We build small feed and indexing axes for a large electronics manufacturer, which reopens our prices every year.
We need an AC servo motor, 200 W on a 60 mm flange, 100,000 a year.

1. Output: 0.64 N m continuous and 1.92 N m peak, rated at 3000 rpm, up to 5000 rpm, in air of 0 to 40 °C. The axes are level, so no brake.
2. Our drive runs from 220 V mains and gives 1.55 A rated, 4.65 A peak, and 5 V for position feedback.
3. Feedback: 17-bit incremental, serial over two data wires.
4. Mounting: flange 60 mm square, pilot 50 h7 and 3 mm high, four 5.5 mm holes on a 70 mm circle. M5 bolts with 8.5 mm heads go in from behind.
5. Shaft: 14 h6, tip 30 mm before the mounting face, 27 mm free, key 5 x 5 x 20, M4 thread 15 mm deep.
6. Shaft load: 196 N radial at mid-projection and 68 N axial, either way. Bearing life 20,000 h at 3000 rpm.
7. Room: 120 mm behind the mounting face, and 48 mm from the axis on one side, where both leads leave. Nothing may leave at the rear.
8. Mass: 1.4 kg at most.
9. Leads: at least 250 mm, ending in a 2 x 2 power plug and a 3 x 3 signal plug of 4.2 mm pitch. Each must stand a 50 N pull.
10. Closed against dust and splashes, except at the shaft, which enters a dry housing.
11. Our repair shop must be able to exchange the position feedback without drawing the rotor.
12. Factory cost: USD 45, falling 3% a year.
13. The maker is a motor works with its own casting, press and moulding shops. Its winding machines carry 1 mm needles, and its clean-air benches take small sub-assemblies, not whole motors.

---

**What the numbers ask for**

At 3000 rpm, 0.64 N m is 0.64 x 314 = 201 W. The drive's 1.55 A and 4.65 A therefore have to give at least 0.41 N m per ampere. The shaft load hangs 15 mm before the mounting face, so the front bearing carries more than the load itself. The length limit has to hold a motor, two bearings and the feedback, one behind the other.

**Twelve coils that a 1 mm needle can wind**

I choose ten poles and twelve slots with one coil on each tooth. A distributed winding with one slot per pole and phase needs 30 slots. At the 29.5 mm bore their pitch is 3.1 mm, and a 2.2 mm needle mouth would leave 0.9 mm of iron at each tooth. With twelve slots the same mouth still has 1.7 mm free after 0.25 mm of film on each side. The coils stand less than 6 mm out of the stack, which keeps the motor short.

The stack is 86 sheets of 0.35 mm, or 30.1 mm. The field alternates at 5 x 5000 / 60 = 417 Hz, so thin, low-loss sheet is worth its price. Each tooth takes 76 turns of 0.4 mm wire. Four coils in series hold about 26 m, or 3.5 ohm a phase. I estimate 0.68 N m at 1.55 A and 1.93 N m at 4.65 A with warm magnets.

At 0.44 N m/A and 5000 rpm, the induced line voltage peaks at about 188 V, against some 310 V from rectified mains.

Copper loss is 3 x 1.55² x 3.5 = 25 W with cold wire and more with warm, at 12 A/mm². Coils in air would not shed that well, so epoxy fills the slots and leads the heat to the frame. The stack is shrunk into the frame with 0.06 mm of interference.

**A rotor that goes in from the front**

Twenty neodymium magnets sit in two rows on a laminated core. Twelve slots and ten poles cog 60 times a turn, every 6 degrees, so shifting one row by 3 degrees cancels the main part. The core's ribs stand 1.5 degrees off its key tab. Turned over, the same pack makes the second row, and one die serves both.

At 5000 rpm a 1.6 g magnet pulls outward with only about 6 N. A 0.2 mm glass-fibre band holds it beside the adhesive and leaves a 0.45 mm air gap. Brass rings with holes take the balancing.

The rear bearing is a 6001, 28 mm outside. It passes the 29.5 mm stator bore, so the balanced rotor enters with both bearings already pressed on.

**Bearings for 196 N out on the shaft**

The bearing centres are 59.5 mm apart, and the load acts 23 mm before the front one. The front reaction is 196 x 82.5 / 59.5 = 272 N. A wave washer at the floating rear bearing adds about 90 N of preload, more than the rated thrust, so the shaft doesn't shift when thrust reverses. At worst the front bearing carries 90 + 68 = 158 N axially, an equivalent load of about 440 N.

A 6002 would last roughly 14,000 h at 3000 rpm and misses the target. The 6202 reaches about 29,000 h. The frame's shoulder and a screwed front plate fix its outer ring, and the shaft's collar and a circlip its inner ring. The plate stands 0.2 mm off its floor, so that it always clamps the bearing.

The C45 shaft sees about 14 MPa in bending at the grinding relief under the rear end of the front bearing. At peak torque the key takes 1.92 / 0.007 = 274 N.

**Housings: one casting does most of it**

Flange and frame are one A380 die casting, turned where it locates something. Milling the frame from solid would start with a 0.70 kg block and turn most of it into chips, which the cost aim rules out at this volume. Zinc would cast well too. But the frame holds about 70 cm³, and zinc would add almost 0.3 kg, for nearly 1.5 kg in all.

The four corners behind the flange are relieved by 10 mm, which leaves about 0.5 mm round the M5 heads. A cast rear bracket carries the rear bearing, and a cast cover closes the feedback. Spigots with O-rings squeezed by 20% centre and seal both joints.

**Feedback that is finished before it meets the motor**

A code disc fixed straight to the motor shaft would be the shortest choice. But it would have to be set and closed on the whole motor, which the clean benches can't take. It would also read every sideways move of the shaft: 0.01 mm at the 12.6 mm track radius is 164 seconds of arc, or about 17 counts.

So the encoder is a unit with two 6700 bearings of its own, closed but for the hub screw's 9 mm hole. A film to cover that isn't in the model yet and must be added. Its stainless spindle sits on a 1:10 taper at the shaft's end. A leaf spring, stiff only in turning, holds the body.

The glass disc has 1024 lines. Each is split 128 ways, which makes 131,072 counts. The disc is centred under a camera to 0.002 mm and bonded. A moulded PBT ring keeps dust out, holds the light source and carries the board, whose RS-485 driver and other chips aren't drawn.

**Two leads out of one side**

Both leads leave on top, power to the front and signal to the side. Each exit has a moulded PBT cover and one nitrile rubber piece that is gasket, grommet and bush together. That saves two loose seals at each exit. A ferrule crimped on the sheath lies behind a rib of the cover and takes the pull. The earth core makes a full turn in the box, so that it comes taut last. Plugs, contacts and ferrules are stock items.

**Building and servicing it**

The wound stator, with its connection board soldered on, slides into the frame at 180 °C. The phase leads are soldered and the winding is potted. Bracket, rotor and front plate follow, then the power exit and the finished encoder. The encoder's zero is stored with the rotor locked by direct current. Cover and signal exit close the motor.

In service, four screws free the cover, and the encoder's cores are long enough to draw it off. The hub screw and the two spring screws are reached from behind. An M4 screw in the spindle then pushes it off its taper. The rotor stays in place, but the zero has to be stored again.

**Check against the brief**

- Torque and speed in air of 40 °C: to be tested. Peak torque is estimated only 0.01 N m above target, and the wire runs hot at 12 A/mm². Its temperature must be worked out against the slot film's 130 °C, and sheets added if peak torque falls short.
- Drive supply: the winding is laid out for its currents and voltage, the encoder for its 5 V. To be tested with the drive.
- Feedback: 17 bits by its lines and their split, sent over two data wires; the signal is to be tested. Disc centring alone can cost 33 seconds of arc, about three counts. Solder and adhesive use part of the 0.4 mm reading gap, and I estimate 0.27 ± 0.15 mm is left. The hub screw may take only 0.5 N m, since the taper swells the spindle under its bearings.
- Flange, bolt access and shaft: met, with 60 mm square, pilot 50 h7 x 3, four 5.5 mm holes on 70 mm and 0.2 mm beside the bolt heads at worst; shaft 14 h6, 30 mm out, 27 mm free, key 5 x 5 x 20, M4 x 15.
- Shaft load and bearing life: met by calculation at 29,000 h against 20,000 h. The shaft's 14 MPa, even tripled for the notch, stays far under C45's fatigue strength of about 250 MPa. Grease life is to be tested.
- Room: met by the housings, 105.5 of 120 mm long and 43 of 48 mm from axis to the top of the power box. Both leads leave on that side; the signal lead, drawn up to almost 50 mm, must be laid lower.
- Mass: met, 1.2 of 1.4 kg.
- Leads: met, about 300 and 350 mm against 250 mm, with the plugs asked for. The 50 N pull is to be tested.
- Dust and splashes: to be tested. The shaft has only a 0.25 mm gap before the bearing's own seal, so this motor mustn't run against oil.
- Exchange of the feedback: met for the rotor, which stays in, as every screw is reached from behind. The shop also needs a device to store the zero, still to be specified.
- Cost: not costed. A priced parts list has to show USD 45 and the yearly 3% before release. Die casting, one die for both rotor rows, combined seals and stock connectors serve it.
- Volume and shop limits: the slot mouths and the 1.2 mm between coils suit the 1 mm needle, and only the encoder needs clean air. Cycle times for 100,000 a year are still to be worked out.

design.py (build123d, millimetres) builds the pieces and their assembly, and ends with product, the parts list, where each made piece names the folder of its shop programs. Its other words: bodies: what moves as one, the first standing still; joins: how the copies of a body hold; joints: a tree, each at 0 in the pose drawn; holds_by: the pair that keeps a setting, or hand, or load; loose: taken away before the rest moves; cables: drawn only; order: each copy with the way it comes from, and how far; show: about six seconds of the product at work; stands: false if it is held, hung or bolted down; mounted: what a wall, door or bench holds; in_place: wound, tied or threaded where it sits; carries: the load of its use; yearly: how many are made in a year; spec: the ratings, loads, sizes and flows of such a product; drives: what moves each axis; tools: tool points with their payload. Part 1 of 3:

FILE: design.py
"""200 W AC servo motor, 60 mm flange: 12 slots, 10 poles, optical 17-bit incremental encoder, keyed shaft, no brake, no oil seal."""

from functools import cache
from math import cos, radians, sin, tan

from build123d import *


# Round pieces are drawn with z along the shaft, toward the rear, and y up. Most names that end in _AT are depths behind the mounting face.

# ---- Mounting faces: 60 mm servo flange with a 50 h7 pilot, 14 h6 shaft, keyway to DIN 6885
SIZE, LENGTH = 60, 105.5
FLANGE_T, FLANGE_R, FLANGE_EDGE = 7.5, 5, 0.5
BOLT_CIRCLE, BOLT_HOLE, BOLT_SINK = 70, 5.5, 6.5
PILOT_D, PILOT_H = 50, 3
SHAFT_D, SHAFT_OUT = 14, 30
PILOT_PLAY, SHAFT_PLAY = 0.012, 0.005  # to the middle of h7 and h6
KEY_W, KEY_L, KEYWAY_DEPTH, KEY_FIT = 5, 20, 3, 0.02
END_THREAD, END_THREAD_L, END_DRILL_L = 4, 15, 18
KEY_ANGLE = -7
DIAGONALS = (45, 135, 225, 315)

# ---- Housings
RELIEF, RELIEF_R, LOBE_R = 10, 5, 2.5  # corner reliefs for the mounting bolts
FRAME_L, BRACKET_T = 69, 5
COVER_AT = FRAME_L + BRACKET_T
COVER_L = LENGTH - COVER_AT
FRAME_DRAFT, COVER_DRAFT, BOSS_DRAFT = 0.6, 1, 3
BRACKET_HALF, COVER_HALF = 29.3, 29.2  # half widths at the front seams
SEAM, LEAD_IN, EDGE, STOCK, BLEND = 0.4, 0.5, 0.3, 0.5, 0.7  # edge break at seams, lead-in chamfer, small chamfer, machining stock, cast corner
TAP_DRILL = {2: 1.6, 2.5: 2.05, 3: 2.5, 4: 3.3}
PITCH = {2: 0.4, 2.5: 0.45, 3: 0.5, 4: 0.7}
CLEAR = {2: 2.4, 2.5: 2.9, 3: 3.4}
BRACKET_SCREWS = [(16, 26), (-26, 16), (-16, -26), (26, -16)]
COVER_SCREWS = [(y, x) for x, y in BRACKET_SCREWS]
BRACKET_THREAD_L, BRACKET_DRILL_L = 8.5, 10.5
NOTCH_R, FRONT_NOTCH_L, REAR_NOTCH_L = 3, 4.5, 6
COVER_EDGE_R = 0.8
COVER_WALL, COVER_BORE = 2.5, 51.5
SPIGOT_L, SPIGOT_PLAY, FRAME_MOUTH = 4.5, 0.03, 54.2
CORD, GROOVE_W, GROOVE_DEPTH, GROOVE_FROM = 1.5, 2, 1.2, 1  # O-ring grooves
FRAME_RING, COVER_RING = 51.5, 49  # O-ring bores

# ---- Front plate and bearings
PLATE_D, PLATE_FACE, PLATE_PLAY = 48, -2, 0.2  # its face lies 1 behind the shaft's shoulder, on which a hub stops
PLATE_BACK, PLATE_PILOT_PLAY, PLATE_ROOM_AT = 4, 0.05, 0.7  # it centres on the bearing's outer ring
RECESS_AT = PLATE_BACK + 0.2  # the plate stands off this floor, so that it always clamps the bearing
PLATE_DISH_D, PLATE_DISH = 30, 0.5
PLATE_BORE = 15.5  # a gap seal round the shaft, before the bearing's own rubber seal
PLATE_SCREW_R, PLATE_SCREW_ANGLES, PLATE_SCREW_AT = 21, (90, 210, 330), 0.5
PLATE_WELL_R, PLATE_STEP_R, PLATE_STEP = 3.4, 5, 1
PLATE_THREAD_TO, PLATE_DRILL_TO, PLATE_BOSS_AT, PLATE_BOSS_W = 9.5, 10.5, 12.5, 6.2
FRONT_BEARING, FRONT_BEARING_AT = (15, 35, 11, 21.4), 2.5  # 6202: bore, outside, width, inner ring; the fixed one
REAR_BEARING, REAR_BEARING_AT = (12, 28, 8, 17.1), 63.5  # 6001: it floats against the wave washer
BEARING_FIT, FLOAT_PLAY = 0.005, 0.014  # to the middle of k5 on the shaft, and of G6 in the floating seat
FRONT_SHOULDER_AT = FRONT_BEARING_AT + FRONT_BEARING[2]
SHOULDER_BORE, FRONT_HUB_D, FRONT_HUB_AT, FRONT_WALL_AT = 31, 40, 15.5, 7.5
REAR_HUB_D, REAR_HUB_AT, WEB_AT, WEB_T, WEB_BORE = 34, 63, 73, 3, 20.6
WASHER_D, WASHER_BORE, WASHER_T, WAVES, WASHER_FREE = 27.4, 22, 0.5, 3, 2.1  # pressed to 1.5 it gives 90 N, more than the rated thrust
CLIP_GROOVE_D, CLIP_GROOVE_W, CLIP_T = 14.3, 1.1, 1  # DIN 471 for a 15 mm shaft

# ---- Stator: 76 turns on each tooth give 3.5 ohm a phase; with the magnets at 80 C, 1.55 A give 0.68 N m and 4.65 A give 1.93
SHEET, SHEETS, STACK_AT = 0.35, 86, 22
STACK_L = SHEET * SHEETS
STACK_END = STACK_AT + STACK_L
STATOR_D, STATOR_BORE, STATOR_SHOULDER_D = 54, 29.5, 52
SHRINK_FIT = 0.06  # 0.025 of it is left with the frame at 90 C
SLOTS, TOOTH_W, SHOE_AT, YOKE_AT, SLOT_MOUTH = 12, 3.8, 15.6, 24, 2.2
STACK_NOTCHES, STACK_NOTCH_R = (15, 135, 255), 1  # they clock the pack in the winder and in the frame
LOCK_D, LOCK_H, LOCK_FIT = 1.2, 0.2, 0.01  # half-sheared interlocks: the die presses each sheet's pegs into the pits of the next
TOOTH_ROOT_R, STATOR_LOCKS = 24.4, range(45, 360, 60)
DOWEL_D, DOWEL_L, DOWEL_HOLE, DOWEL_ANGLES = 1.4, 2, 1.5, (75, 195, 315)  # they set the insulators on the pack
SLOT_PITCH = 360 / SLOTS
TOOTH_ANGLES = [SLOT_PITCH * (k + 0.5) for k in range(SLOTS)]
LINER, END_PLATE_T, GUIDE_H, LINER_LEAD_IN = 0.25, 2, 6, 0.2
LINER_L = STACK_L + 2 * END_PLATE_T
INSULATOR_D, INSULATOR_BORE = 51.4, 29.8
TERMINAL_R, TERMINAL_ANGLE, TERMINAL_W, TERMINAL_L, TERMINAL_SUNK, TERMINAL_FIT = 24.75, 5, 0.64, 7, 3, 0.04  # two on each tooth
WRAP_D, WRAP_H, WRAP_NOTCH = 1.5, 1.5, 2  # the wire's end round its terminal, in a notch of the guide wall
PEG_D, PEG_H, PEG_ANGLES = 1.1, 1.6, (45, 195)
TURNS, WIRE_D, ENAMEL = 76, 0.4, 0.03  # over the enamel the wire fills 64% of the coil's room
COIL_GAP, COIL_PLAY = 1.2, 0.1  # between two coils, for a 1 mm winding needle; to the guide walls
RING_BOARD_D, RING_BOARD_BORE, BOARD_T = 52.6, 38, 1.6  # the resin is poured between its bore and the mandrel
TERMINAL_HOLE, PHASE_HOLE, PEG_HOLE = 1.1, 1.2, 1.3
RING_BOARD_AT = STACK_END + GUIDE_H
PHASE_PAD_R, PHASE_PADS = 20.6, {"W": 75, "U": 90, "V": 105}
POTTING_TO = RING_BOARD_AT + BOARD_T + 2.1  # over the board and all its joints

# ---- Rotor: two rows of ten crowned magnets, 3 degrees apart; air gap 0.45
POLES, SKEW = 10, 3
CORE_D, CORE_BORE, RIB_W, RIB_H = 23, 17, 0.8, 0.5
MAGNET_H, MAGNET_EDGE, MAGNET_ARC, MAGNET_L, GLUE = 2.6, 1, 31.4, 15, 0.02
BAND_D = 28.6
TAB_W, TAB_H = 3, 0.9
ROTOR_LOCK_R, ROTOR_LOCKS = 10, range(36, 360, 72)
BALANCE_D, BALANCE_T, BALANCE_HOLE, BALANCE_HOLES, BALANCE_HOLE_R = 26, 3, 2, 10, 10.8
PRESS_FIT = 0.02
BALANCE_BORE = CORE_BORE - 0.01  # brass grows more than steel
COLLAR_D, BACK_D = 20, 15
SHAFT_CHAMFER, SHOULDER_EDGE, RELIEF_W, RELIEF_DEPTH = 0.4, 0.1, 1, 0.25
COLLAR_END, SEAT_END = STACK_AT - BALANCE_T, 56
STUB_AT, SHAFT_END, STUB_D, STUB_TAPER = 72, 82, 6, 1 / 10  # the encoder's taper, STUB_D across at its end
STUB_THREAD, STUB_THREAD_L, STUB_DRILL_L = 3, 7.5, 9

# ---- Encoder: a closed unit on two bearings of its own; the shaft carries it, and a leaf spring keeps it from turning
# 1024 lines, 0.077 apart, are each split 128 ways. The bearings hold the disc off the mask, whatever the shaft does.
SPRING_AT, SPRING_T = COVER_AT + SPIGOT_L, 0.3
SPRING_BORE, SPRING_RING_D, SPRING_ARM_AT, SPRING_ARM_W, SPRING_ROOT, SPRING_PAD_D = 20.4, 25.6, 14, 1, (-7, -4), 4.8
SPRING_SCREWS, BODY_SCREWS = [[(way * SPRING_ARM_AT, way * side * SPRING_ARM_AT) for way in (1, -1)] for side in (1, -1)]
RECESS_D, SPRING_LUG_W, SPRING_THREAD_L, SPRING_DRILL_L, BAY_R = 45.2, 6, 7, 8.5, 2.8
BODY_D, BODY_T, FOOT_D, FOOT_H, BODY_NOSE_D = 45, 4, 4.4, 0.7, 18.4
BODY_AT = SPRING_AT + SPRING_T + FOOT_H
RING_AT = BODY_AT + BODY_T
SPINDLE_BEARING, SPINDLE_AT, SPINDLE_SHIM = (10, 15, 4, 11.4), 73.5, (14.9, 13.4, 0.5)  # 6700; outside, bore and thickness of the shim between the outer rings
SPINDLE_END = SPINDLE_AT + 2 * SPINDLE_BEARING[2] + SPINDLE_SHIM[2]
LIP_T, FLANGE_ROOM_D = 0.8, 19.2
POCKET_DEPTH, POCKET_PLAY = 2.7, 0.4  # the receiver is set on the signal within this play, each way
RECEIVER_W, RECEIVER_FROM, RECEIVER_TO, RECEIVER_T, RECEIVER_R = 14, 9.4, 19.6, 1, 1
RECEIVER_AT = RING_AT - POCKET_DEPTH
TRACK_R, CHIP, MASK, DISC_GAP = 12.6, (5, 4.6, 1.1), (3.6, 3.2, 0.7), 0.4  # the solder and adhesive under the mask take part of this gap
HEADER_R, HEADER_PITCH, HEADER_PIN, HEADER_FOOT, HEADER_STRIP = 17.8, 1.27, 0.4, 0.3, 1.5
HEADER_NETS = ("SIN_P", "SIN_N", "COS_P", "COS_N", "+3V3", "GND", "INDEX", "TRACK_U", "TRACK_V", "TRACK_W")
HEADER_PINS = len(HEADER_NETS)
HEADER_SOCKET, HEADER_CONTACT, HEADER_TAIL, HEADER_ENTERS = (13.1, 2.1, 4.3), 0.8, 2.4, 3
DISC_D, DISC_BORE, DISC_T = 30, 14, 1
DISC_AT = RECEIVER_AT + RECEIVER_T + CHIP[2] + MASK[2] + DISC_GAP
HUB_AT, HUB_END, HUB_FLANGE_D, HUB_FLANGE_T, HUB_DRILL = SPINDLE_AT - EDGE, 86, 18, 1.4, 5.5
HUB_D = DISC_BORE - 0.6  # the disc is bonded by its face alone, and this play is for centring it
JACK_THREAD = 4  # the hub's screw passes through it; in service a screw of this size pushes the hub off its taper
RING_D, RING_WALL, RING_H, RING_SCREW_R, RING_BOSS_D = 44, 1.5, 8.5, 19, 5
RING_PEG_D, RING_PEG_L, RING_PEGS, PEG_SEAT_D, PEG_SEAT_DEPTH = 2, 2, [(0, 19.5), (17, -9.5)], 2.1, 2.5
LAMP_D, LAMP_L, LAMP_FLANGE, LAMP_BEAM = 5.6, 4.2, (6.4, 0.5), 5  # the beam covers the mask's diagonal
BRIDGE_W, BRIDGE_T, LAMP_HOLE, LAMP_BOSS_D = 6, 2.25, LAMP_D + 0.1, 7.8
BOARD_AT = RING_AT + RING_H
BOARD_BORE, BOARD_HOLE, HEADER_HOLE, LAMP_LEGS, LAMP_LEG_HOLE = 9, 2.2, 0.65, (-1.27, 1.27), 0.9
SOCKET, SOCKET_PITCH, SOCKET_Y, INNER_PLUG = (9.5, 4.9, 4.25), 1.25, 12.5, (7.5, 5.7, 3)  # JST GH, five ways, mouth toward +y

# ---- Lead exits: drawn with z up from the seat on the housing, x to the right and y to the rear
GASKET_T, GASKET_GAP = 1, 0.8
BOX_SEAT, BOX_AT, BOX_W, BOX_L, BOX_H, BOX_WALL, BOX_DRAFT = 29, 51.5, 24, 26, 13.2, 1.5, 5
BOX_SCREWS, BOX_LEDGE, BOX_NOTCH_R = [(-8.2, 2.5), (8.2, 2.5)], 7.7, 3.6
CORE_D_POWER, CORE_D_SIGNAL = 1.6, 0.9
PHASE_AT, PHASE_WAYS = RING_BOARD_AT + BOARD_T + CORE_D_POWER / 2, {"W": -1.9, "U": 0, "V": 1.9}  # where the phase cores pass the window
BOX_WINDOW, EARTH_SCREW = (0, PHASE_AT - BOX_AT, 8.4, 4.4), (7.5, 8.3)  # x, y, width, length
BOX_SEAT_SIZE = (BOX_W + 2, BOX_L + 2, 3.5)
POWER_D, POWER_H, POWER_BUSH_R, BUSH_L = 6.5, 5.7, 4.8, 5.5
POWER_GROMMET_L, SIGNAL_GROMMET_L = 2.5, 4.2
BLOCK_SEAT, BLOCK_AT, BLOCK_W, BLOCK_L, BLOCK_H, BLOCK_WALL, BLOCK_DRAFT = 28.5, 96.3, 22, 16, 11.5, 1.5, 2
BLOCK_SCREWS, BLOCK_LEDGE, BLOCK_NOTCH_R, NOSE_L, NOSE_W = [(-7.5, -4.8), (8, 5.2)], 8, 2.9, 3, 11
BLOCK_WINDOW = (0, -0.5, 8, 11)  # the board plug passes its grommet
BLOCK_SEAT_CENTRE, BLOCK_SEAT_SIZE = (NOSE_L / 2, 3), (BLOCK_W + NOSE_L + 2, BLOCK_L + 8, 3.5)
SIGNAL_D, SIGNAL_Y, SIGNAL_H, SIGNAL_BUSH_R, SIGNAL_BUSH_L = 6, -2, 4.8, 4.2, 6.5
COLUMN_D, SQUEEZE, RIB_T, WINDOW_R, GROMMET_T = 5.2, 0.3, 1.8, 2, 0.9  # the front half of the rib grips the bush, the rear half stops the ferrule
POWER_FERRULE, SIGNAL_FERRULE, FERRULE_PLAY = (8.2, 5.7, 4), (7.4, 5.3, 3.2), 0.1  # as crimped into the sheath: outside, bore, length
SEALING_WASHER = (5, 2.7, 0.5)  # ISO 7092, nylon: outside, bore, thickness
LUG_T, LUG_REACH, LUG_TURN, LOCK_T = 0.6, 7, -143, 0.4

# ---- Shaft cap, plugs (4.2 mm pitch) and ties
CAP_AT, CAP_FLANGE_D, CAP_WALL, CAP_RIM_H, CAP_DRAFT = -3.5, 28, 0.9, 1.8, 0.5
CAP_L, CAP_BORE, CAP_POCKET_W, CAP_POCKET_R, CAP_BLEND, CAP_EDGE_R = 28.1, 14.25, 5.8, 12.6, 2.2, 0.35
PLUG_PITCH, SILO_W, SILO_L, CONTACT_D, CONTACT_L, CONTACT_AT = 4.2, 3.7, 9.5, 2.6, 15, 4
LANCE_AT, LANCE_L, LANCE_W, LANCE_T, LANCE_OUT = 3.5, 3, 0.9, 0.2, 0.35  # the lances that latch a contact in its plug
POWER_PLUG_L, SIGNAL_PLUG_L, SIGNAL_PLUG_AT = 11, 14.5, 18
SHELL_W, SHELL_L, SHELL_THIN, SHELL_THICK, SHELL_SCREW, SHELL_GRIP = 19, 20, 12.5, 18, (6, 4), 7.8
SHELL_RIB_BORE, SHELL_RIB_W, SHELL_RIBS = 5.2, 1, (2, 5)  # they bite into the sheath
SHELL_PANEL_W, SLEEVE_T, SLEEVE_L = 14, 0.4, 18
POWER_BARREL, SIGNAL_BARREL = CORE_D_POWER + 0.1, CORE_D_SIGNAL  # bores of the contacts' crimp barrels
TIE_W, TIE_T, TIE_HEAD, TIE_HEAD_AT, TIE_HEAD_TILT = 2.5, 1, (5.6, 5.4, 4.6), (8.1, 0.2), 23

MIN, HANGING = (Align.CENTER, Align.CENTER, Align.MIN), (Align.CENTER, Align.CENTER, Align.MAX)


def polar(r, angle):
    return r * cos(radians(angle)), r * sin(radians(angle))


def slope(length, angle):
    return length * tan(radians(angle))


def level(z):
    return Plane.XY.offset(z)


def turned(points):
    """A solid of revolution about z through (radius, z) points; a third size rounds that corner."""
    with BuildPart() as part:
        with BuildSketch(Plane.XZ) as profile:
            Polygon(*[point[:2] for point in points], align=None)
            for radius, z, blend in [point for point in points if len(point) == 3]:
                fillet(profile.vertices().sort_by_distance((radius, z, 0))[0], blend)
        revolve(axis=Axis.Z)
    return part.part


def drilled(thread, thread_l, drill_l):
    """A blind tapped hole from z = 0 toward +z, with the point of its drill."""
    r = TAP_DRILL[thread] / 2
    return turned([(0, 0), (thread / 2, 0), (thread / 2, thread_l), (r, thread_l), (r, drill_l), (0, drill_l + slope(r, 20))])


def lobed(half):
    """The housings' outline: a square with its four corners relieved."""
    drop = SIZE / 2 - half
    with BuildSketch() as outline:
        Rectangle(2 * half, 2 * (half - RELIEF))
        Rectangle(2 * (half - RELIEF), 2 * half)
        inner = [v for v in outline.vertices() if max(abs(v.X), abs(v.Y)) < half - 1]
        fillet(inner, RELIEF_R + drop)
        fillet([v for v in outline.vertices() if abs(abs(v.X) + abs(v.Y) - 2 * half + RELIEF) < 1e-3], LOBE_R - drop)
    return outline.sketch


def lobed_body(*rows):
    """A housing's outside through (z, half width) rows."""
    with BuildPart() as part:
        for z, half in rows:
            with BuildSketch(level(z)):
                add(lobed(half))
        loft(ruled=True)
    return part.part


def corner_notch(x, y, r):
    """Room for a screw's head at x, y, open toward the corner that lies beyond it."""
    with BuildSketch() as notch:
        with Locations((x + (10 - r) * (1 if x > 0 else -1), y + (10 - r) * (1 if y > 0 else -1))):
            RectangleRounded(20, 20, r)
    return notch.sketch


def outward(points, r):
    """Round about each of these points, and from there straight away from the axis."""
    with BuildSketch() as slots:
        for x, y in points:
            SlotCenterPoint((1.5 * x, 1.5 * y), (x, y), 2 * r)
    return slots.sketch


def arch(r, height):
    """The outline of a lead's bush: round about the lead, straight down to the seat."""
    with BuildSketch() as outline:
        with Locations((0, height)):
            Circle(r)
        foot = r + slope(height, 2)
        Polygon((-foot, 0), (foot, 0), (r, height), (-r, height), align=None)
    return outline.sketch


def on_top(seat, depth):
    """A lead exit's own coordinates in those of the housing under it."""
    return Plane(origin=(0, seat, depth), x_dir=(-1, 0, 0), z_dir=(0, 1, 0))


# ======== Housings


def stator_room(play=0):
    """The frame's hollow as cast, with the bearing hub and the bosses for the plate's screws standing in it"""
    room, hub, floor, top = STATOR_SHOULDER_D / 2 - play, FRONT_HUB_D / 2 + play, FRONT_WALL_AT + play, FRONT_HUB_AT + play
    with BuildPart() as hollow:
        add(turned([(0, top), (hub - 0.05, top, BLEND), (hub + 0.5, floor, 1), (room - 0.25, floor, 1), (room + 0.25, STACK_AT + STOCK), (FRAME_MOUTH / 2 - 0.2, FRAME_L + STOCK), (0, FRAME_L + STOCK)]))
        with BuildSketch(level(floor)):
            with Locations([Location(polar(PLATE_SCREW_R - 1.5, a), a) for a in PLATE_SCREW_ANGLES]):
                SlotCenterToCenter(3, PLATE_BOSS_W + 2 * play)
        extrude(amount=PLATE_BOSS_AT - FRONT_WALL_AT, taper=BOSS_DRAFT, mode=Mode.SUBTRACT)
    return hollow.part


@cache
def frame_casting():
    pilot, recess, seat, bore = PILOT_D / 2 + STOCK, PLATE_D / 2 - STOCK, FRONT_BEARING[1] / 2 - STOCK, SHOULDER_BORE / 2 - STOCK
    half = lambda z: SIZE / 2 - slope(z - FLANGE_EDGE, FRAME_DRAFT)
    with BuildPart() as part:
        # flange, with its edge broken and stock on its face, and body
        for z, inset in ((-STOCK, FLANGE_EDGE + 0.05), (0, FLANGE_EDGE), (FLANGE_EDGE, 0), (FLANGE_T, SIZE / 2 - half(FLANGE_T))):
            with BuildSketch(level(z)):
                RectangleRounded(SIZE - 2 * inset, SIZE - 2 * inset, FLANGE_R - inset)
        loft(ruled=True)
        add(lobed_body((FLANGE_T, half(FLANGE_T)), (FRAME_L - SEAM, half(FRAME_L - SEAM)), (FRAME_L, half(FRAME_L) - SEAM), (FRAME_L + STOCK, half(FRAME_L) - SEAM - 0.1)))
        # pilot, plate recess and bearing seat, with stock
        add(turned([(0, 0), (pilot + 1, 0), (pilot + 1, -STOCK), (pilot + 0.2, -STOCK, BLEND), (pilot, -PILOT_H - STOCK), (0, -PILOT_H - STOCK)]))
        add(turned([(0, -PILOT_H - STOCK), (recess + 0.2, -PILOT_H - STOCK), (recess - 0.2, RECESS_AT - STOCK, BLEND), (seat + 0.25, RECESS_AT - STOCK),
                    (seat - 0.35, FRONT_SHOULDER_AT - STOCK, BLEND), (bore + 0.1, FRONT_SHOULDER_AT - STOCK), (bore - 0.15, FRONT_HUB_AT), (0, FRONT_HUB_AT)]), mode=Mode.SUBTRACT)
        add(stator_room(), mode=Mode.SUBTRACT)
    return part.part


def make_frame():
    pilot, recess, seat, bore = (PILOT_D - PILOT_PLAY) / 2, PLATE_D / 2, FRONT_BEARING[1] / 2, SHOULDER_BORE / 2
    stator, mouth = STATOR_D / 2, FRAME_MOUTH / 2
    with BuildPart() as part:
        add(frame_casting())
        # turned from the front, and masked to stay bright: mounting face, pilot, plate recess, bearing seat
        add(turned([(0, -5), (SIZE, -5), (SIZE, 0), (pilot, 0), (pilot, EDGE - PILOT_H), (pilot - EDGE, -PILOT_H), (recess, -PILOT_H), (recess, RECESS_AT), (seat + LEAD_IN, RECESS_AT),
                    (seat, RECESS_AT + LEAD_IN), (seat, FRONT_SHOULDER_AT), (bore, FRONT_SHOULDER_AT), (bore, FRONT_HUB_AT), (0, FRONT_HUB_AT)]), mode=Mode.SUBTRACT)
        # turned from the rear: stator seat and the mouth for the bracket
        add(turned([(0, STACK_AT), (stator, STACK_AT), (stator, STACK_END + 1), (mouth, STACK_END + 2), (mouth, FRAME_L - 1), (mouth + 0.4, FRAME_L),
                    (SIZE, FRAME_L), (SIZE, FRAME_L + 1), (0, FRAME_L + 1)]), mode=Mode.SUBTRACT)
        with PolarLocations(BOLT_CIRCLE / 2, 4, 45):
            add(turned([(0, 0), (BOLT_SINK / 2, 0), (BOLT_HOLE / 2, (BOLT_SINK - BOLT_HOLE) / 2), (BOLT_HOLE / 2, FLANGE_T), (0, FLANGE_T)]), mode=Mode.SUBTRACT)
        with Locations([(*polar(PLATE_SCREW_R, a), RECESS_AT) for a in PLATE_SCREW_ANGLES]):
            add(drilled(3, PLATE_THREAD_TO - RECESS_AT, PLATE_DRILL_TO - RECESS_AT), mode=Mode.SUBTRACT)
        with Locations([Location((x, y, FRAME_L), (180, 0, 0)) for x, y in BRACKET_SCREWS]):
            add(drilled(3, BRACKET_THREAD_L, BRACKET_DRILL_L), mode=Mode.SUBTRACT)
        # seat of the power box, with its window and screws
        top = on_top(BOX_SEAT, BOX_AT)
        with BuildSketch(top):
            RectangleRounded(*BOX_SEAT_SIZE)
        extrude(amount=2, mode=Mode.SUBTRACT)
        with BuildSketch(top):
            with Locations(BOX_WINDOW[:2]):
                RectangleRounded(*BOX_WINDOW[2:], WINDOW_R)
            with Locations(BOX_SCREWS):
                Circle(2.5 / 2)
            with Locations(EARTH_SCREW):
                Circle(3 / 2)
        extrude(amount=-6, mode=Mode.SUBTRACT)
    return part.part


@cache
def plate_casting():
    edge, dish, back, bore = (PLATE_D - PLATE_PLAY) / 2, PLATE_DISH_D / 2, PLATE_BACK + STOCK, PLATE_BORE / 2 - 0.3
    pilot, room, land = FRONT_BEARING[1] / 2 - STOCK, SHOULDER_BORE / 2, FRONT_BEARING_AT + STOCK
    with BuildPart() as part:
        add(turned([(bore - 0.25, PLATE_FACE + PLATE_DISH), (dish - 0.3, PLATE_FACE + PLATE_DISH), (dish, PLATE_FACE), (edge - 0.25, PLATE_FACE), (edge, back),
                    (pilot + 0.1, back), (pilot - 0.1, land), (room, land), (room - 0.4, PLATE_ROOM_AT, 1), (bore, PLATE_ROOM_AT)]))
        # stepped wells for the screws' heads, open to the rim
        for radius, floor in ((PLATE_STEP_R, PLATE_FACE + PLATE_STEP), (PLATE_WELL_R, PLATE_SCREW_AT)):
            with BuildSketch(level(floor)):
                with Locations([Location(polar(PLATE_SCREW_R + 3, a), a) for a in PLATE_SCREW_ANGLES]):
                    SlotCenterToCenter(6, 2 * radius)
            extrude(amount=-PILOT_H - floor, taper=-7, mode=Mode.SUBTRACT)
    return part.part


def make_front_plate():
    pilot, bore = (FRONT_BEARING[1] + PLATE_PILOT_PLAY) / 2, PLATE_BORE / 2
    with BuildPart() as part:
        add(plate_casting())
        # turned: the bore, the seat that clamps the bearing's outer ring, and the back
        add(turned([(0, -PILOT_H), (bore, -PILOT_H), (bore, FRONT_BEARING_AT), (pilot, FRONT_BEARING_AT), (pilot, PLATE_BACK - EDGE), (pilot + EDGE, PLATE_BACK),
                    (PLATE_D, PLATE_BACK), (PLATE_D, PLATE_BACK + 1), (0, PLATE_BACK + 1)]), mode=Mode.SUBTRACT)
        with Locations([polar(PLATE_SCREW_R, a) for a in PLATE_SCREW_ANGLES]):
            Cylinder(CLEAR[3] / 2, PLATE_BACK, align=MIN, mode=Mode.SUBTRACT)
    return part.part


def spigot_profile(bore, face, way):
    """(radius, z) along a spigot that enters a bore, from its root at face to its tip: land, O-ring groove, land, lead-in."""
    r, root = (bore - SPIGOT_PLAY) / 2, bore / 2 - GROOVE_DEPTH
    steps = [(r, 0), (r, GROOVE_FROM), (root, GROOVE_FROM), (root, GROOVE_FROM + GROOVE_W), (r, GROOVE_FROM + GROOVE_W), (r, SPIGOT_L - LEAD_IN), (r - LEAD_IN, SPIGOT_L)]
    return [(radius, face + way * along) for radius, along in steps]


@cache
def bracket_casting():
    """z = 0 is the face that lies on the frame. Only its rim shows."""
    hub, seat, top, web = REAR_HUB_D / 2, REAR_BEARING[1] / 2 - STOCK, REAR_HUB_AT - FRAME_L, WEB_AT - FRAME_L
    front, rear, room = FRAME_MOUTH / 2 + STOCK, COVER_BORE / 2 + STOCK, FRAME_MOUTH / 2 - 3.2
    tip, tail, back = -SPIGOT_L - STOCK, BRACKET_T + SPIGOT_L + STOCK, BRACKET_HALF - slope(BRACKET_T, 2)
    with BuildPart() as part:
        add(lobed_body((-STOCK, BRACKET_HALF - SEAM - 0.1), (0, BRACKET_HALF - SEAM), (SEAM, BRACKET_HALF), (BRACKET_T - SEAM, back), (BRACKET_T, back - SEAM), (BRACKET_T + STOCK, back - SEAM - 0.1)))
        add(turned([(0, top - STOCK), (hub + 1, top - STOCK), (hub + 1, tip), (front - 0.2, tip), (front + 0.05, -STOCK, BLEND), (front + 0.9, -STOCK), (front + 0.9, 0),
                    (rear + 0.9, BRACKET_T), (rear + 0.9, BRACKET_T + STOCK), (rear + 0.05, BRACKET_T + STOCK, BLEND), (rear - 0.2, tail), (0, tail)]))
        # the room round the bearing hub, the bearing seat and the encoder's recess
        add(turned([(hub - 0.05, top - STOCK), (hub + 0.55, web, 1.5), (room - 0.7, web, 2), (room, tip), (room, top - STOCK)]), mode=Mode.SUBTRACT)
        add(turned([(0, top - STOCK), (seat + 0.25, top - STOCK), (seat - 0.3, web - STOCK, BLEND), (WEB_BORE / 2 + 0.35, web - STOCK), (WEB_BORE / 2, web + WEB_T),
                    (RECESS_D / 2, web + WEB_T, BLEND), (RECESS_D / 2 + 0.3, tail), (0, tail)]), mode=Mode.SUBTRACT)
        # ribs, and over two of them the lugs that take the encoder's spring
        with BuildSketch(level(web)):
            with PolarLocations(20, 4, 45):
                Rectangle(9, SPRING_LUG_W)
        extrude(amount=-web - 2.5, taper=BOSS_DRAFT)
        fillet(part.edges(Select.NEW), BLEND)
        with BuildSketch(level(tail)):
            add(outward(SPRING_SCREWS, SPRING_LUG_W / 2))
            Circle(RECESS_D / 2 + 1, mode=Mode.INTERSECT)
        extrude(amount=web + WEB_T - tail, taper=-BOSS_DRAFT)
    return part.part


def make_rear_bracket():
    seat, top, web = (REAR_BEARING[1] + FLOAT_PLAY) / 2, REAR_HUB_AT - FRAME_L, WEB_AT - FRAME_L
    tail = BRACKET_T + SPIGOT_L
    with BuildPart() as part:
        add(bracket_casting())
        add(turned([(0, -10), (SIZE, -10), (SIZE, 0), *spigot_profile(FRAME_MOUTH, 0, -1), (REAR_HUB_D / 2 + 1, -SPIGOT_L), (REAR_HUB_D / 2 + 1, top),
                    (seat + LEAD_IN, top), (seat, top + LEAD_IN), (seat, web), (0, web)]), mode=Mode.SUBTRACT)
        add(turned([(0, 15), (SIZE, 15), (SIZE, BRACKET_T), *spigot_profile(COVER_BORE, BRACKET_T, 1), (0, tail)]), mode=Mode.SUBTRACT)
        with Locations(BRACKET_SCREWS):
            Cylinder(CLEAR[3] / 2, BRACKET_T, align=MIN, mode=Mode.SUBTRACT)
        with Locations(COVER_SCREWS):
            Cylinder(3 / 2, BRACKET_T, align=MIN, mode=Mode.SUBTRACT)
        with Locations([Location((x, y, tail), (180, 0, 0)) for x, y in SPRING_SCREWS]):
            add(drilled(2.5, SPRING_THREAD_L, SPRING_DRILL_L), mode=Mode.SUBTRACT)
    return part.part


def front_notches():
    with BuildPart() as notches:
        with BuildSketch(level(FRONT_NOTCH_L)):
            add([corner_notch(x, y, NOTCH_R) for x, y in BRACKET_SCREWS])
        extrude(amount=-FRONT_NOTCH_L - STOCK, taper=-BOSS_DRAFT)
    return notches.part


@cache
def cover_casting():
    """z = 0 is the face that lies on the bracket."""
    room, floor = COVER_BORE / 2 - 0.3, COVER_L - COVER_WALL
    with BuildPart() as part:
        add(lobed_body((-STOCK, COVER_HALF - SEAM - 0.1), (0, COVER_HALF - SEAM), (SEAM, COVER_HALF), (COVER_L, COVER_HALF - slope(COVER_L, COVER_DRAFT))))
        fillet(part.faces().sort_by(Axis.Z)[-1].edges(), COVER_EDGE_R)
        add(turned([(0, -STOCK), (room, -STOCK), (room - 0.9, floor, 1.5), (0, floor)]), mode=Mode.SUBTRACT)
        # notches for the heads of the bracket's screws and of its own
        add(front_notches(), mode=Mode.SUBTRACT)
        with BuildSketch(level(COVER_L - REAR_NOTCH_L)):
            add([corner_notch(x, y, NOTCH_R) for x, y in COVER_SCREWS])
        extrude(amount=REAR_NOTCH_L, taper=-BOSS_DRAFT, mode=Mode.SUBTRACT)
    return part.part


def make_encoder_cover():
    bore = COVER_BORE / 2
    with BuildPart() as part:
        add(cover_casting())
        add(turned([(0, -1), (SIZE, -1), (SIZE, 0), (bore + 0.3, 0), (bore, 0.7), (bore, SPIGOT_L + LEAD_IN), (0, SPIGOT_L + LEAD_IN)]), mode=Mode.SUBTRACT)
        with Locations(COVER_SCREWS):
            Cylinder(CLEAR[3] / 2, COVER_L, align=MIN, mode=Mode.SUBTRACT)
        # seat of the encoder lead's block, with its window and screws
        top = on_top(BLOCK_SEAT, BLOCK_AT - COVER_AT)
        with BuildSketch(top):
            with Locations(BLOCK_SEAT_CENTRE):
                RectangleRounded(*BLOCK_SEAT_SIZE)
        extrude(amount=2, mode=Mode.SUBTRACT)
        with BuildSketch(top):
            with Locations(BLOCK_WINDOW[:2]):
                RectangleRounded(*BLOCK_WINDOW[2:], WINDOW_R)
            with Locations(BLOCK_SCREWS):
                Circle(2.5 / 2)
        extrude(amount=-7, mode=Mode.SUBTRACT)
    return part.part


# ======== Stator


def slot_points(inset):
    """The winding room of the slot on +x, drawn so much inside the iron."""
    flank, shoe, yoke, half = TOOTH_W / 2 + inset, SHOE_AT + inset, YOKE_AT - inset, SLOT_PITCH / 2
    side = [Vector(x, -flank).rotate(Axis.Z, half) for x in (shoe, yoke)]
    upper = [(p.X, p.Y) for p in side]
    return [(shoe / cos(radians(half)), 0), *[(x, -y) for x, y in upper], (yoke / cos(radians(half)), 0), *upper[::-1]]


def stator_slots():
    with BuildSketch() as slots:
        with PolarLocations(0, SLOTS):
            Polygon(*slot_points(0), align=None)
        with PolarLocations(SHOE_AT, SLOTS):
            Rectangle(3, SLOT_MOUTH)
    return slots.sketch


def interlocked(face, locks):
    """A sheet with a pit below and a peg above at each interlock."""
    with BuildPart() as part:
        extrude(face, SHEET)
        with Locations(locks):
            Cylinder((LOCK_D + LOCK_FIT) / 2, SHEET + LOCK_H, align=MIN)
            Cylinder(LOCK_D / 2, LOCK_H, align=MIN, mode=Mode.SUBTRACT)
    return part.part


def pierced(face, locks):
    """The sheet that ends a pack: the die punches its interlocks right through."""
    with BuildPart() as part:
        extrude(face, SHEET)
        with Locations(locks):
            Cylinder(LOCK_D / 2, SHEET, align=MIN, mode=Mode.SUBTRACT)
    return part.part


STATOR_LOCK_POINTS, DOWELS = ([polar(TOOTH_ROOT_R, a) for a in angles] for angles in (STATOR_LOCKS, DOWEL_ANGLES))
TERMINALS = [tooth + side * TERMINAL_ANGLE for tooth in TOOTH_ANGLES for side in (-1, 1)]


def stator_outline():
    with BuildSketch() as outline:
        Circle((STATOR_D + SHRINK_FIT) / 2)
        Circle(STATOR_BORE / 2, mode=Mode.SUBTRACT)
        add(stator_slots(), mode=Mode.SUBTRACT)
        with Locations([polar(STATOR_D / 2, a) for a in STACK_NOTCHES]):
            Circle(STACK_NOTCH_R, mode=Mode.SUBTRACT)
        with Locations(DOWELS):
            Circle(DOWEL_HOLE / 2, mode=Mode.SUBTRACT)
    return outline.sketch


def make_stator_lamination():
    return interlocked(stator_outline(), STATOR_LOCK_POINTS)


def make_stator_end_lamination():
    return pierced(stator_outline(), STATOR_LOCK_POINTS)


def slot_wall(inset):
    """The slot on +x with its mouth, so much inside the iron."""
    with BuildSketch() as wall:
        Polygon(*slot_points(inset), align=None)
        fillet(wall.vertices(), 2 * LINER - inset)
        with Locations((SHOE_AT, 0)):
            Rectangle(3, SLOT_MOUTH - 2 * inset)
    return wall.sketch


def make_slot_liner():
    """Folded film that lines the slot on +x. Its lips line the mouth, and it stands 2 out of both ends of the stack, into the insulators."""
    with BuildPart() as part:
        with BuildSketch():
            add(slot_wall(0))
            add(slot_wall(LINER), mode=Mode.SUBTRACT)
            Circle(STATOR_BORE / 2, mode=Mode.SUBTRACT)
        extrude(amount=LINER_L)
    return part.part


@cache
def make_insulator():
    """z = 0 lies on the stack. The guide walls hold the coils' ends, and keep the liners in."""
    r, bore, wall = INSULATOR_D / 2, INSULATOR_BORE / 2, GUIDE_H - END_PLATE_T
    with BuildPart() as guides:
        with BuildSketch(level(END_PLATE_T)):
            Circle(r)
        extrude(amount=wall, taper=1)
        for across, taper, mode in ((YOKE_AT - LINER, -1, Mode.SUBTRACT), (SHOE_AT + LINER, 0.5, Mode.ADD)):
            with BuildSketch(level(END_PLATE_T)):
                RegularPolygon(across, SLOTS, major_radius=False)
            extrude(amount=wall, taper=taper, mode=mode)
        with BuildSketch(level(END_PLATE_T)):
            Circle(bore)
        extrude(amount=wall, taper=-0.5, mode=Mode.SUBTRACT)
        # mouths for the winding needle, and notches that lead the wire to the terminals
        with BuildSketch(level(END_PLATE_T)):
            with PolarLocations(SHOE_AT, SLOTS):
                Rectangle(3, SLOT_MOUTH)
        extrude(amount=wall, taper=-1, mode=Mode.SUBTRACT)
        with Locations([Location((*polar(TERMINAL_R, a), GUIDE_H), (0, 0, a)) for a in TERMINALS]):
            Box(4, WRAP_NOTCH, WRAP_H, align=HANGING, mode=Mode.SUBTRACT)
    with BuildPart() as lead_in:
        for z, inset in ((0, -LINER_LEAD_IN), (3 * LINER_LEAD_IN, 0)):
            with BuildSketch(level(z)):
                Polygon(*slot_points(inset), align=None)
        loft(ruled=True)
    with BuildPart() as part:
        with BuildSketch():
            Circle(r)
            Circle(bore, mode=Mode.SUBTRACT)
            add(stator_slots(), mode=Mode.SUBTRACT)
        extrude(amount=END_PLATE_T)
        add(guides.part)
        with PolarLocations(0, SLOTS):
            add(lead_in.part, mode=Mode.SUBTRACT)
        with Locations([Location((*polar(TERMINAL_R, a), GUIDE_H - WRAP_H), (0, 0, a)) for a in TERMINALS]):
            Box(TERMINAL_W - TERMINAL_FIT, TERMINAL_W - TERMINAL_FIT, TERMINAL_SUNK, align=HANGING, mode=Mode.SUBTRACT)
        with Locations([(*polar(TERMINAL_R, a), GUIDE_H) for a in PEG_ANGLES]):
            Cylinder(PEG_D / 2, PEG_H, align=MIN)
        with Locations(DOWELS):
            add(turned([(0, 0), (DOWEL_D / 2, 0), (DOWEL_D / 2, LEAD_IN - DOWEL_L), (DOWEL_D / 2 - 0.2, -DOWEL_L), (0, -DOWEL_L)]))
    return part.part


@cache
def make_coil():
    """On the tooth along +x; z = 0 is the middle of the stack. The winder wraps both ends of the wire round the tooth's terminals."""
    # the turns are drawn as one solid, and alike on every tooth, though neighbours are wound of opposite hand
    width = TOOTH_W + 2 * LINER
    with BuildPart() as part:
        for x in (SHOE_AT + LINER + COIL_PLAY, YOKE_AT - LINER - COIL_PLAY):
            build = slope(x, SLOT_PITCH / 2) - (width + COIL_GAP) / 2
            with BuildSketch(Plane.YZ.offset(x)):
                RectangleRounded(width + 2 * build, LINER_L + 2 * build, build)
        loft(ruled=True)
        Box(STATOR_D, width, LINER_L, mode=Mode.SUBTRACT)
        with Locations([Location((*polar(TERMINAL_R, a), STACK_L / 2 + GUIDE_H - WRAP_H), (0, 0, a)) for a in (-TERMINAL_ANGLE, TERMINAL_ANGLE)]):
            Cylinder(WRAP_D / 2, 3 * WIRE_D, align=MIN)
            with Locations((0, 0, WIRE_D)):
                Cylinder(WIRE_D / 2 + ENAMEL, 2, rotation=(0, -90, 0), align=MIN)
            Box(TERMINAL_W, TERMINAL_W, WRAP_H, align=MIN, mode=Mode.SUBTRACT)
    return part.part


@cache
def make_terminal_pin():
    """Square, pointed at both ends."""
    with BuildPart() as part:
        Box(TERMINAL_W, TERMINAL_W, TERMINAL_L, align=MIN)
        chamfer(part.edges().filter_by(Plane.XY), 0.2)
    return part.part


def make_connection_board():
    with BuildPart() as part:
        with BuildSketch():
            Circle(RING_BOARD_D / 2)
            Circle(RING_BOARD_BORE / 2, mode=Mode.SUBTRACT)
            with Locations([polar(TERMINAL_R, a) for a in TERMINALS]):
                Circle(TERMINAL_HOLE / 2, mode=Mode.SUBTRACT)
            with Locations([polar(PHASE_PAD_R, a) for a in PHASE_PADS.values()]):
                Circle(PHASE_HOLE / 2, mode=Mode.SUBTRACT)
            with Locations([polar(TERMINAL_R, a) for a in PEG_ANGLES]):
                Circle(PEG_HOLE / 2, mode=Mode.SUBTRACT)
        extrude(amount=BOARD_T)
    return part.part


INSULATORS = [Rot(0, 0, 2 * DOWEL_ANGLES[0] - 180) * Location((0, 0, STACK_AT), (0, 180, 0)), Location((0, 0, STACK_END))]
COILS = [Location((0, 0, STACK_AT + STACK_L / 2), (0, 0, a)) for a in TOOTH_ANGLES]
TERMINAL_PLACES = [Location((*polar(TERMINAL_R, a), RING_BOARD_AT - WRAP_H - TERMINAL_SUNK), (0, 0, a)) for a in TERMINALS]


def phase_way(phase):
    """A phase core lies on the connection board, from its pad to the seal's grommet."""
    pad, grommet = Vector(*polar(PHASE_PAD_R, PHASE_PADS[phase]), PHASE_AT), Vector(-PHASE_WAYS[phase], BOX_SEAT - POWER_GROMMET_L, PHASE_AT)
    return Edge.make_tangent_arc(grommet, (0, -1, 0), pad) if PHASE_WAYS[phase] else Edge.make_line(grommet, pad)


def make_potting():
    """Epoxy, poured under vacuum round a plain mandrel in the stator's bore, the frame standing on its flange.

    It fills the slots and their mouths, covers the board, leads the coils' heat to the frame, and locks the stator to the three bosses.
    """
    seat, mouth, rim = STATOR_D / 2 - GLUE, FRAME_MOUTH / 2 - GLUE, INSULATOR_D / 2
    front, rear, top = STACK_AT - END_PLATE_T, STACK_END + END_PLATE_T, on_top(BOX_SEAT, BOX_AT)
    cores = [Solid.sweep(Face(Wire.make_circle(CORE_D_POWER / 2 + 0.05, Plane(way @ 0, z_dir=way % 0))), way) for way in map(phase_way, PHASE_PADS)]
    with BuildPart() as part:
        add(stator_room(GLUE))
        add(turned([(0, 0), (seat, 0), (seat, STACK_AT), (rim, STACK_AT), (rim, front), (0, front)]), mode=Mode.INTERSECT)
        add(turned([(0, rear), (rim, rear), (rim, STACK_END), (seat, STACK_END), (seat, STACK_END + 1), (mouth, STACK_END + 2), (mouth, POTTING_TO), (0, POTTING_TO)]))
        with BuildSketch(level(front)):
            with PolarLocations(0, SLOTS):
                add(slot_wall(LINER))
        extrude(amount=LINER_L)
        Cylinder(STATOR_BORE / 2, FRAME_L, rotation=(0, 0, TOOTH_ANGLES[0]), align=MIN, mode=Mode.SUBTRACT)
        add([top.location * window_plug(BOX_WINDOW, POWER_GROMMET_L), *cores], mode=Mode.SUBTRACT)
        # plugs keep the holes for the power box's screws and the earth screw free
        with BuildSketch(top):
            with Locations(*BOX_SCREWS, EARTH_SCREW):
                Circle(CLEAR[3] / 2)
        extrude(amount=-3.6, mode=Mode.SUBTRACT)
        add([*[place * make_insulator() for place in INSULATORS], *[place * make_coil() for place in COILS], *[place * make_terminal_pin() for place in TERMINAL_PLACES],
             Pos(0, 0, RING_BOARD_AT) * tube(RING_BOARD_D, RING_BOARD_BORE, BOARD_T)], mode=Mode.SUBTRACT)
    return part.part


# ======== Rotor: its keyways lie on +x


def stub_r(z):
    return (STUB_D + (SHAFT_END - z) * STUB_TAPER) / 2


CLIP_AT, ROTOR_LOCK_POINTS = FRONT_BEARING_AT - CLIP_GROOVE_W, [polar(ROTOR_LOCK_R, a) for a in ROTOR_LOCKS]
RELIEFS = [(FRONT_BEARING[0], FRONT_SHOULDER_AT - RELIEF_W), (CORE_BORE, COLLAR_END), (REAR_BEARING[0], REAR_BEARING_AT), (2 * stub_r(STUB_AT), STUB_AT)]  # for the grinding wheel
KEYWAYS = [(SHAFT_D / 2 - KEYWAY_DEPTH, KEY_W - KEY_FIT, -SHAFT_OUT - KEY_W, KEY_L - SHAFT_OUT), (BACK_D / 2 + 0.05, TAB_W, COLLAR_END + 1.2, SEAT_END + TAB_W)]  # floor, width, from, to


def shaft_steps():
    """Diameter, start and end of each straight length of the shaft."""
    return [(SHAFT_D - SHAFT_PLAY, -SHAFT_OUT, -PILOT_H), (FRONT_BEARING[0] + BEARING_FIT, -PILOT_H, FRONT_SHOULDER_AT), (COLLAR_D, FRONT_SHOULDER_AT, COLLAR_END), (CORE_BORE + PRESS_FIT, COLLAR_END, SEAT_END),
            (BACK_D, SEAT_END, REAR_BEARING_AT), (REAR_BEARING[0] + BEARING_FIT, REAR_BEARING_AT, STUB_AT)]

def step_chamfer(start):
    """The shoulder on which a hub stops has its edge only broken."""
    return SHOULDER_EDGE if start == -PILOT_H else SHAFT_CHAMFER


def make_shaft():
    outline, stub = [], [(stub_r(z), z) for z in (STUB_AT, SHAFT_END - SHAFT_CHAMFER)]
    for d, start, end in shaft_steps():
        r, c = d / 2, step_chamfer(start)
        outline += [(r - c, start), (r, start + c)] if start <= FRONT_SHOULDER_AT else [(r, start)]
        outline += [(r, end - c), (r - c, end)] if start >= FRONT_SHOULDER_AT else [(r, end)]
    with BuildPart() as part:
        add(turned([(0, -SHAFT_OUT), *outline, *stub, (STUB_D / 2 - SHAFT_CHAMFER, SHAFT_END), (0, SHAFT_END)]))
        for root, start, width in [(CLIP_GROOVE_D / 2, CLIP_AT, CLIP_GROOVE_W), *[(d / 2 - RELIEF_DEPTH, z, RELIEF_W) for d, z in RELIEFS]]:
            add(turned([(root, start), (COLLAR_D, start), (COLLAR_D, start + width), (root, start + width)]), mode=Mode.SUBTRACT)
        # a tapped hole at each end, with a centre for grinding
        for place, thread, thread_l, drill_l in ((Pos(0, 0, -SHAFT_OUT), END_THREAD, END_THREAD_L, END_DRILL_L), (Location((0, 0, SHAFT_END), (180, 0, 0)), STUB_THREAD, STUB_THREAD_L, STUB_DRILL_L)):
            with Locations(place):
                add(drilled(thread, thread_l, drill_l), mode=Mode.SUBTRACT)
                Cone(thread / 2 + LEAD_IN, thread / 2, slope(LEAD_IN, 60), align=MIN, mode=Mode.SUBTRACT)
        # keyway of the output, open at the tip; keyway of the rotor core
        for floor, width, start, end in KEYWAYS:
            with BuildSketch(Plane.YZ.offset(floor)):
                with Locations((0, (start + end) / 2)):
                    SlotOverall(end - start, width, rotation=90)
            extrude(amount=5, mode=Mode.SUBTRACT)
    return part.part


def make_key():
    with BuildPart() as part:
        with BuildSketch(Plane.YZ):
            with Locations((0, KEY_L - KEY_W / 2)):
                Circle(KEY_W / 2)
            Rectangle(KEY_W, KEY_L - KEY_W / 2, align=(Align.CENTER, Align.MIN))
        extrude(amount=KEY_W)
        chamfer(part.faces().sort_by(Axis.X)[-1].edges(), 0.25)
    return part.part


def rotor_outline():
    """The ribs stand half the skew off the key tab, so that the pack of the second row is the same one turned over."""
    with BuildSketch() as outline:
        Circle(CORE_D / 2)
        with PolarLocations(CORE_D / 2, POLES, SKEW / 2):
            Rectangle(2 * RIB_H, RIB_W)
        Circle(CORE_BORE / 2, mode=Mode.SUBTRACT)
        with Locations((CORE_BORE / 2, 0)):
            Rectangle(2 * TAB_H, TAB_W - 0.04)
    return outline.sketch


def make_rotor_lamination():
    return interlocked(rotor_outline(), ROTOR_LOCK_POINTS)


def make_rotor_end_lamination():
    return pierced(rotor_outline(), ROTOR_LOCK_POINTS)


def make_magnet():
    inner, half = CORE_D / 2 + GLUE, MAGNET_ARC / 2
    with BuildPart() as part:
        with BuildSketch():
            with BuildLine():
                ThreePointArc(polar(inner, -half), (inner, 0), polar(inner, half))
                Line(polar(inner, half), polar(inner + MAGNET_EDGE, half))
                ThreePointArc(polar(inner + MAGNET_EDGE, half), (CORE_D / 2 + MAGNET_H, 0), polar(inner + MAGNET_EDGE, -half))
                Line(polar(inner + MAGNET_EDGE, -half), polar(inner, -half))
            make_face()
        extrude(amount=MAGNET_L)
    return part.part


def tube(outside, bore, length):
    with BuildPart() as part:
        Cylinder(outside / 2, length, align=MIN)
        Cylinder(bore / 2, length, align=MIN, mode=Mode.SUBTRACT)
    return part.part


def make_magnet_band():
    return tube(BAND_D, CORE_D + 2 * MAGNET_H, STACK_L)


def make_balance_ring():
    r, bore, c = BALANCE_D / 2, BALANCE_BORE / 2, EDGE
    with BuildPart() as part:
        add(turned([(bore, c), (bore + c, 0), (r, 0), (r, BALANCE_T - c), (r - c, BALANCE_T), (bore + c, BALANCE_T), (bore, BALANCE_T - c)]))
        with PolarLocations(BALANCE_HOLE_R, BALANCE_HOLES):
            Cylinder(BALANCE_HOLE / 2, BALANCE_T, align=MIN, mode=Mode.SUBTRACT)
    return part.part


def ball_track(bearing, play):
    """Balls and cage, as the ring that they sweep"""
    bore, outside, width, _ = bearing
    return Pos(0, 0, width / 2) * Torus((bore + outside) / 4, 0.15 * (outside - bore) + play, mode=Mode.PRIVATE)


def make_inner_ring(bearing):
    bore, _, width, land = bearing
    with BuildPart() as part:
        add(turned([(bore / 2 + EDGE, 0), (land / 2, 0), (land / 2, width), (bore / 2 + EDGE, width), (bore / 2, width - EDGE), (bore / 2, EDGE)]))
        add(ball_track(bearing, 0.01), mode=Mode.SUBTRACT)
    return part.part


def make_outer_ring(bearing):
    """With the balls and both seals."""
    bore, outside, width, land = bearing
    r, inner, shield = outside / 2, land / 2 + 0.05, outside / 2 - min(2.6, (outside - bore) / 6)
    with BuildPart() as part:
        add(turned([(inner, EDGE), (shield, EDGE), (shield, 0), (r - EDGE, 0), (r, EDGE), (r, width - EDGE), (r - EDGE, width), (shield, width), (shield, width - EDGE), (inner, width - EDGE)]))
        add(ball_track(bearing, 0))
    return part.part


def make_circlip():
    with BuildPart() as part:
        with BuildSketch():
            with Locations((0, -0.45)):
                Circle(CLIP_GROOVE_D / 2 + 1.75)
            with Locations((0, 8.9)):
                RectangleRounded(7.4, 3.6, 1.4)
            Circle(CLIP_GROOVE_D / 2, mode=Mode.SUBTRACT)
            with Locations((0, 9)):
                Rectangle(1, 6, mode=Mode.SUBTRACT)
                with GridLocations(4, 0, 2, 1):
                    Circle(0.85, mode=Mode.SUBTRACT)
        extrude(amount=CLIP_T)
    return part.part


WASHER_GAP = WEB_AT - REAR_BEARING_AT - REAR_BEARING[2]
WASHER_SET = 0.1  # drawn so far into bearing and bracket; it is WASHER_FREE high when free


def make_wave_washer():
    rise = WASHER_GAP + 2 * WASHER_SET - WASHER_T
    edges = [Edge.make_spline([(*polar(d / 2, a), rise * (1 - cos(radians(WAVES * a))) / 2 - WASHER_SET) for a in range(0, 360, 10)], periodic=True, parameters=list(range(37))) for d in (WASHER_BORE, WASHER_D)]
    with BuildPart() as part:
        add(Solid.extrude(Face.make_surface_from_curves(*edges), (0, 0, WASHER_T)))
    return part.part


# ======== Encoder

RING_SCREWS = [(-RING_SCREW_R, 0), (RING_SCREW_R, 0)]
RECEIVER_Y, RECEIVER_L = -(RECEIVER_FROM + RECEIVER_TO) / 2, RECEIVER_TO - RECEIVER_FROM
HEADER_AT, HEADER_SOCKET_AT = RECEIVER_AT + RECEIVER_T, BOARD_AT - HEADER_SOCKET[2]
HEADER_XS = [(k - (HEADER_PINS - 1) / 2) * HEADER_PITCH for k in range(HEADER_PINS)]


POCKET = (RECEIVER_W + 2 * POCKET_PLAY, RECEIVER_L + 2 * POCKET_PLAY, RECEIVER_R + POCKET_PLAY)
SPINDLE_PLACES = [Pos(0, 0, z) for z in (SPINDLE_AT, SPINDLE_END - SPINDLE_BEARING[2])]


def make_encoder_spring():
    """Two arms lead from the floating ring to the bracket, and two across them to the encoder: it is stiff in turning, and soft every other way."""
    foot, root = SPRING_ROOT
    with BuildPart() as part:
        with BuildSketch() as outline:
            Circle(SPRING_RING_D / 2)
            with PolarLocations(0, 4):
                with Locations((SPRING_ARM_AT + SPRING_ARM_W / 2, foot)):
                    Rectangle(SPRING_ARM_W, SPRING_ARM_AT - foot, align=(Align.MAX, Align.MIN))
                    Rectangle(SPRING_ARM_AT / 2, root - foot, align=(Align.MAX, Align.MIN))
            fillet([v for v in outline.vertices() if 1 < min(abs(v.X), abs(v.Y)) < SPRING_BORE / 2], 0.4)
            with Locations(SPRING_SCREWS + BODY_SCREWS):
                Circle(SPRING_PAD_D / 2)
            Circle(SPRING_BORE / 2, mode=Mode.SUBTRACT)
            for screws, thread in ((SPRING_SCREWS, 2.5), (BODY_SCREWS, 2)):
                with Locations(screws):
                    Circle(CLEAR[thread] / 2, mode=Mode.SUBTRACT)
        extrude(amount=SPRING_T)
    return part.part


@cache
def body_casting():
    """z = 0 is the plate's front face. The nose holds the bearings, the feet take the spring, and two bays let a key through to the spring's screws."""
    r, nose, seat, lip = BODY_D / 2, BODY_NOSE_D / 2, SPINDLE_BEARING[1] / 2 - 0.3, SPINDLE_SHIM[1] / 2 - 0.3
    tip, floor, back = SPINDLE_AT - LIP_T - BODY_AT, SPINDLE_AT - BODY_AT + STOCK, BODY_T + STOCK
    with BuildPart() as part:
        add(turned([(lip - 0.15, tip), (nose, tip), (nose + 0.3, 0, BLEND), (r - 0.2, 0), (r, back), (seat, back), (seat - 0.45, floor), (lip, floor)]))
        with BuildSketch(level(-FOOT_H)):
            with Locations(BODY_SCREWS):
                Circle(FOOT_D / 2)
        extrude(amount=FOOT_H, taper=-BOSS_DRAFT)
        with BuildSketch(level(back)):
            add(outward(SPRING_SCREWS, BAY_R))
        extrude(amount=-back, taper=-BOSS_DRAFT, mode=Mode.SUBTRACT)
    return part.part


def body_bore():
    """(radius, z) from the rear face to the nose's tip: room for the hub's flange, bearing seat, lip."""
    room, seat, lip = FLANGE_ROOM_D / 2, (SPINDLE_BEARING[1] + GLUE) / 2, SPINDLE_SHIM[1] / 2
    steps = [(room, RING_AT + 1), (room, SPINDLE_END), (seat + EDGE, SPINDLE_END), (seat, SPINDLE_END - EDGE), (seat, SPINDLE_AT), (lip, SPINDLE_AT), (lip, SPINDLE_AT - LIP_T - 1)]
    return [(radius, z - BODY_AT) for radius, z in steps]


def make_encoder_body():
    bore = body_bore()
    with BuildPart() as part:
        add(body_casting())
        add(turned([(0, BODY_T + 1), *bore, (0, bore[-1][1])]), mode=Mode.SUBTRACT)
        with Locations((0, 0, BODY_T)):
            Cylinder(BODY_D, 1, align=MIN, mode=Mode.SUBTRACT)
        with BuildSketch(level(BODY_T)):
            with Locations((0, RECEIVER_Y)):
                RectangleRounded(*POCKET)
        extrude(amount=-POCKET_DEPTH, mode=Mode.SUBTRACT)
        with BuildSketch(level(BODY_T)):
            with Locations(RING_SCREWS + BODY_SCREWS):
                Circle(2 / 2)
        extrude(amount=-BODY_T - FOOT_H, mode=Mode.SUBTRACT)
        with Locations([(x, y, BODY_T - PEG_SEAT_DEPTH) for x, y in RING_PEGS]):
            add(turned([(0, -slope(PEG_SEAT_D / 2, 20)), (PEG_SEAT_D / 2, 0), (PEG_SEAT_D / 2, PEG_SEAT_DEPTH), (0, PEG_SEAT_DEPTH)]), mode=Mode.SUBTRACT)
    return part.part
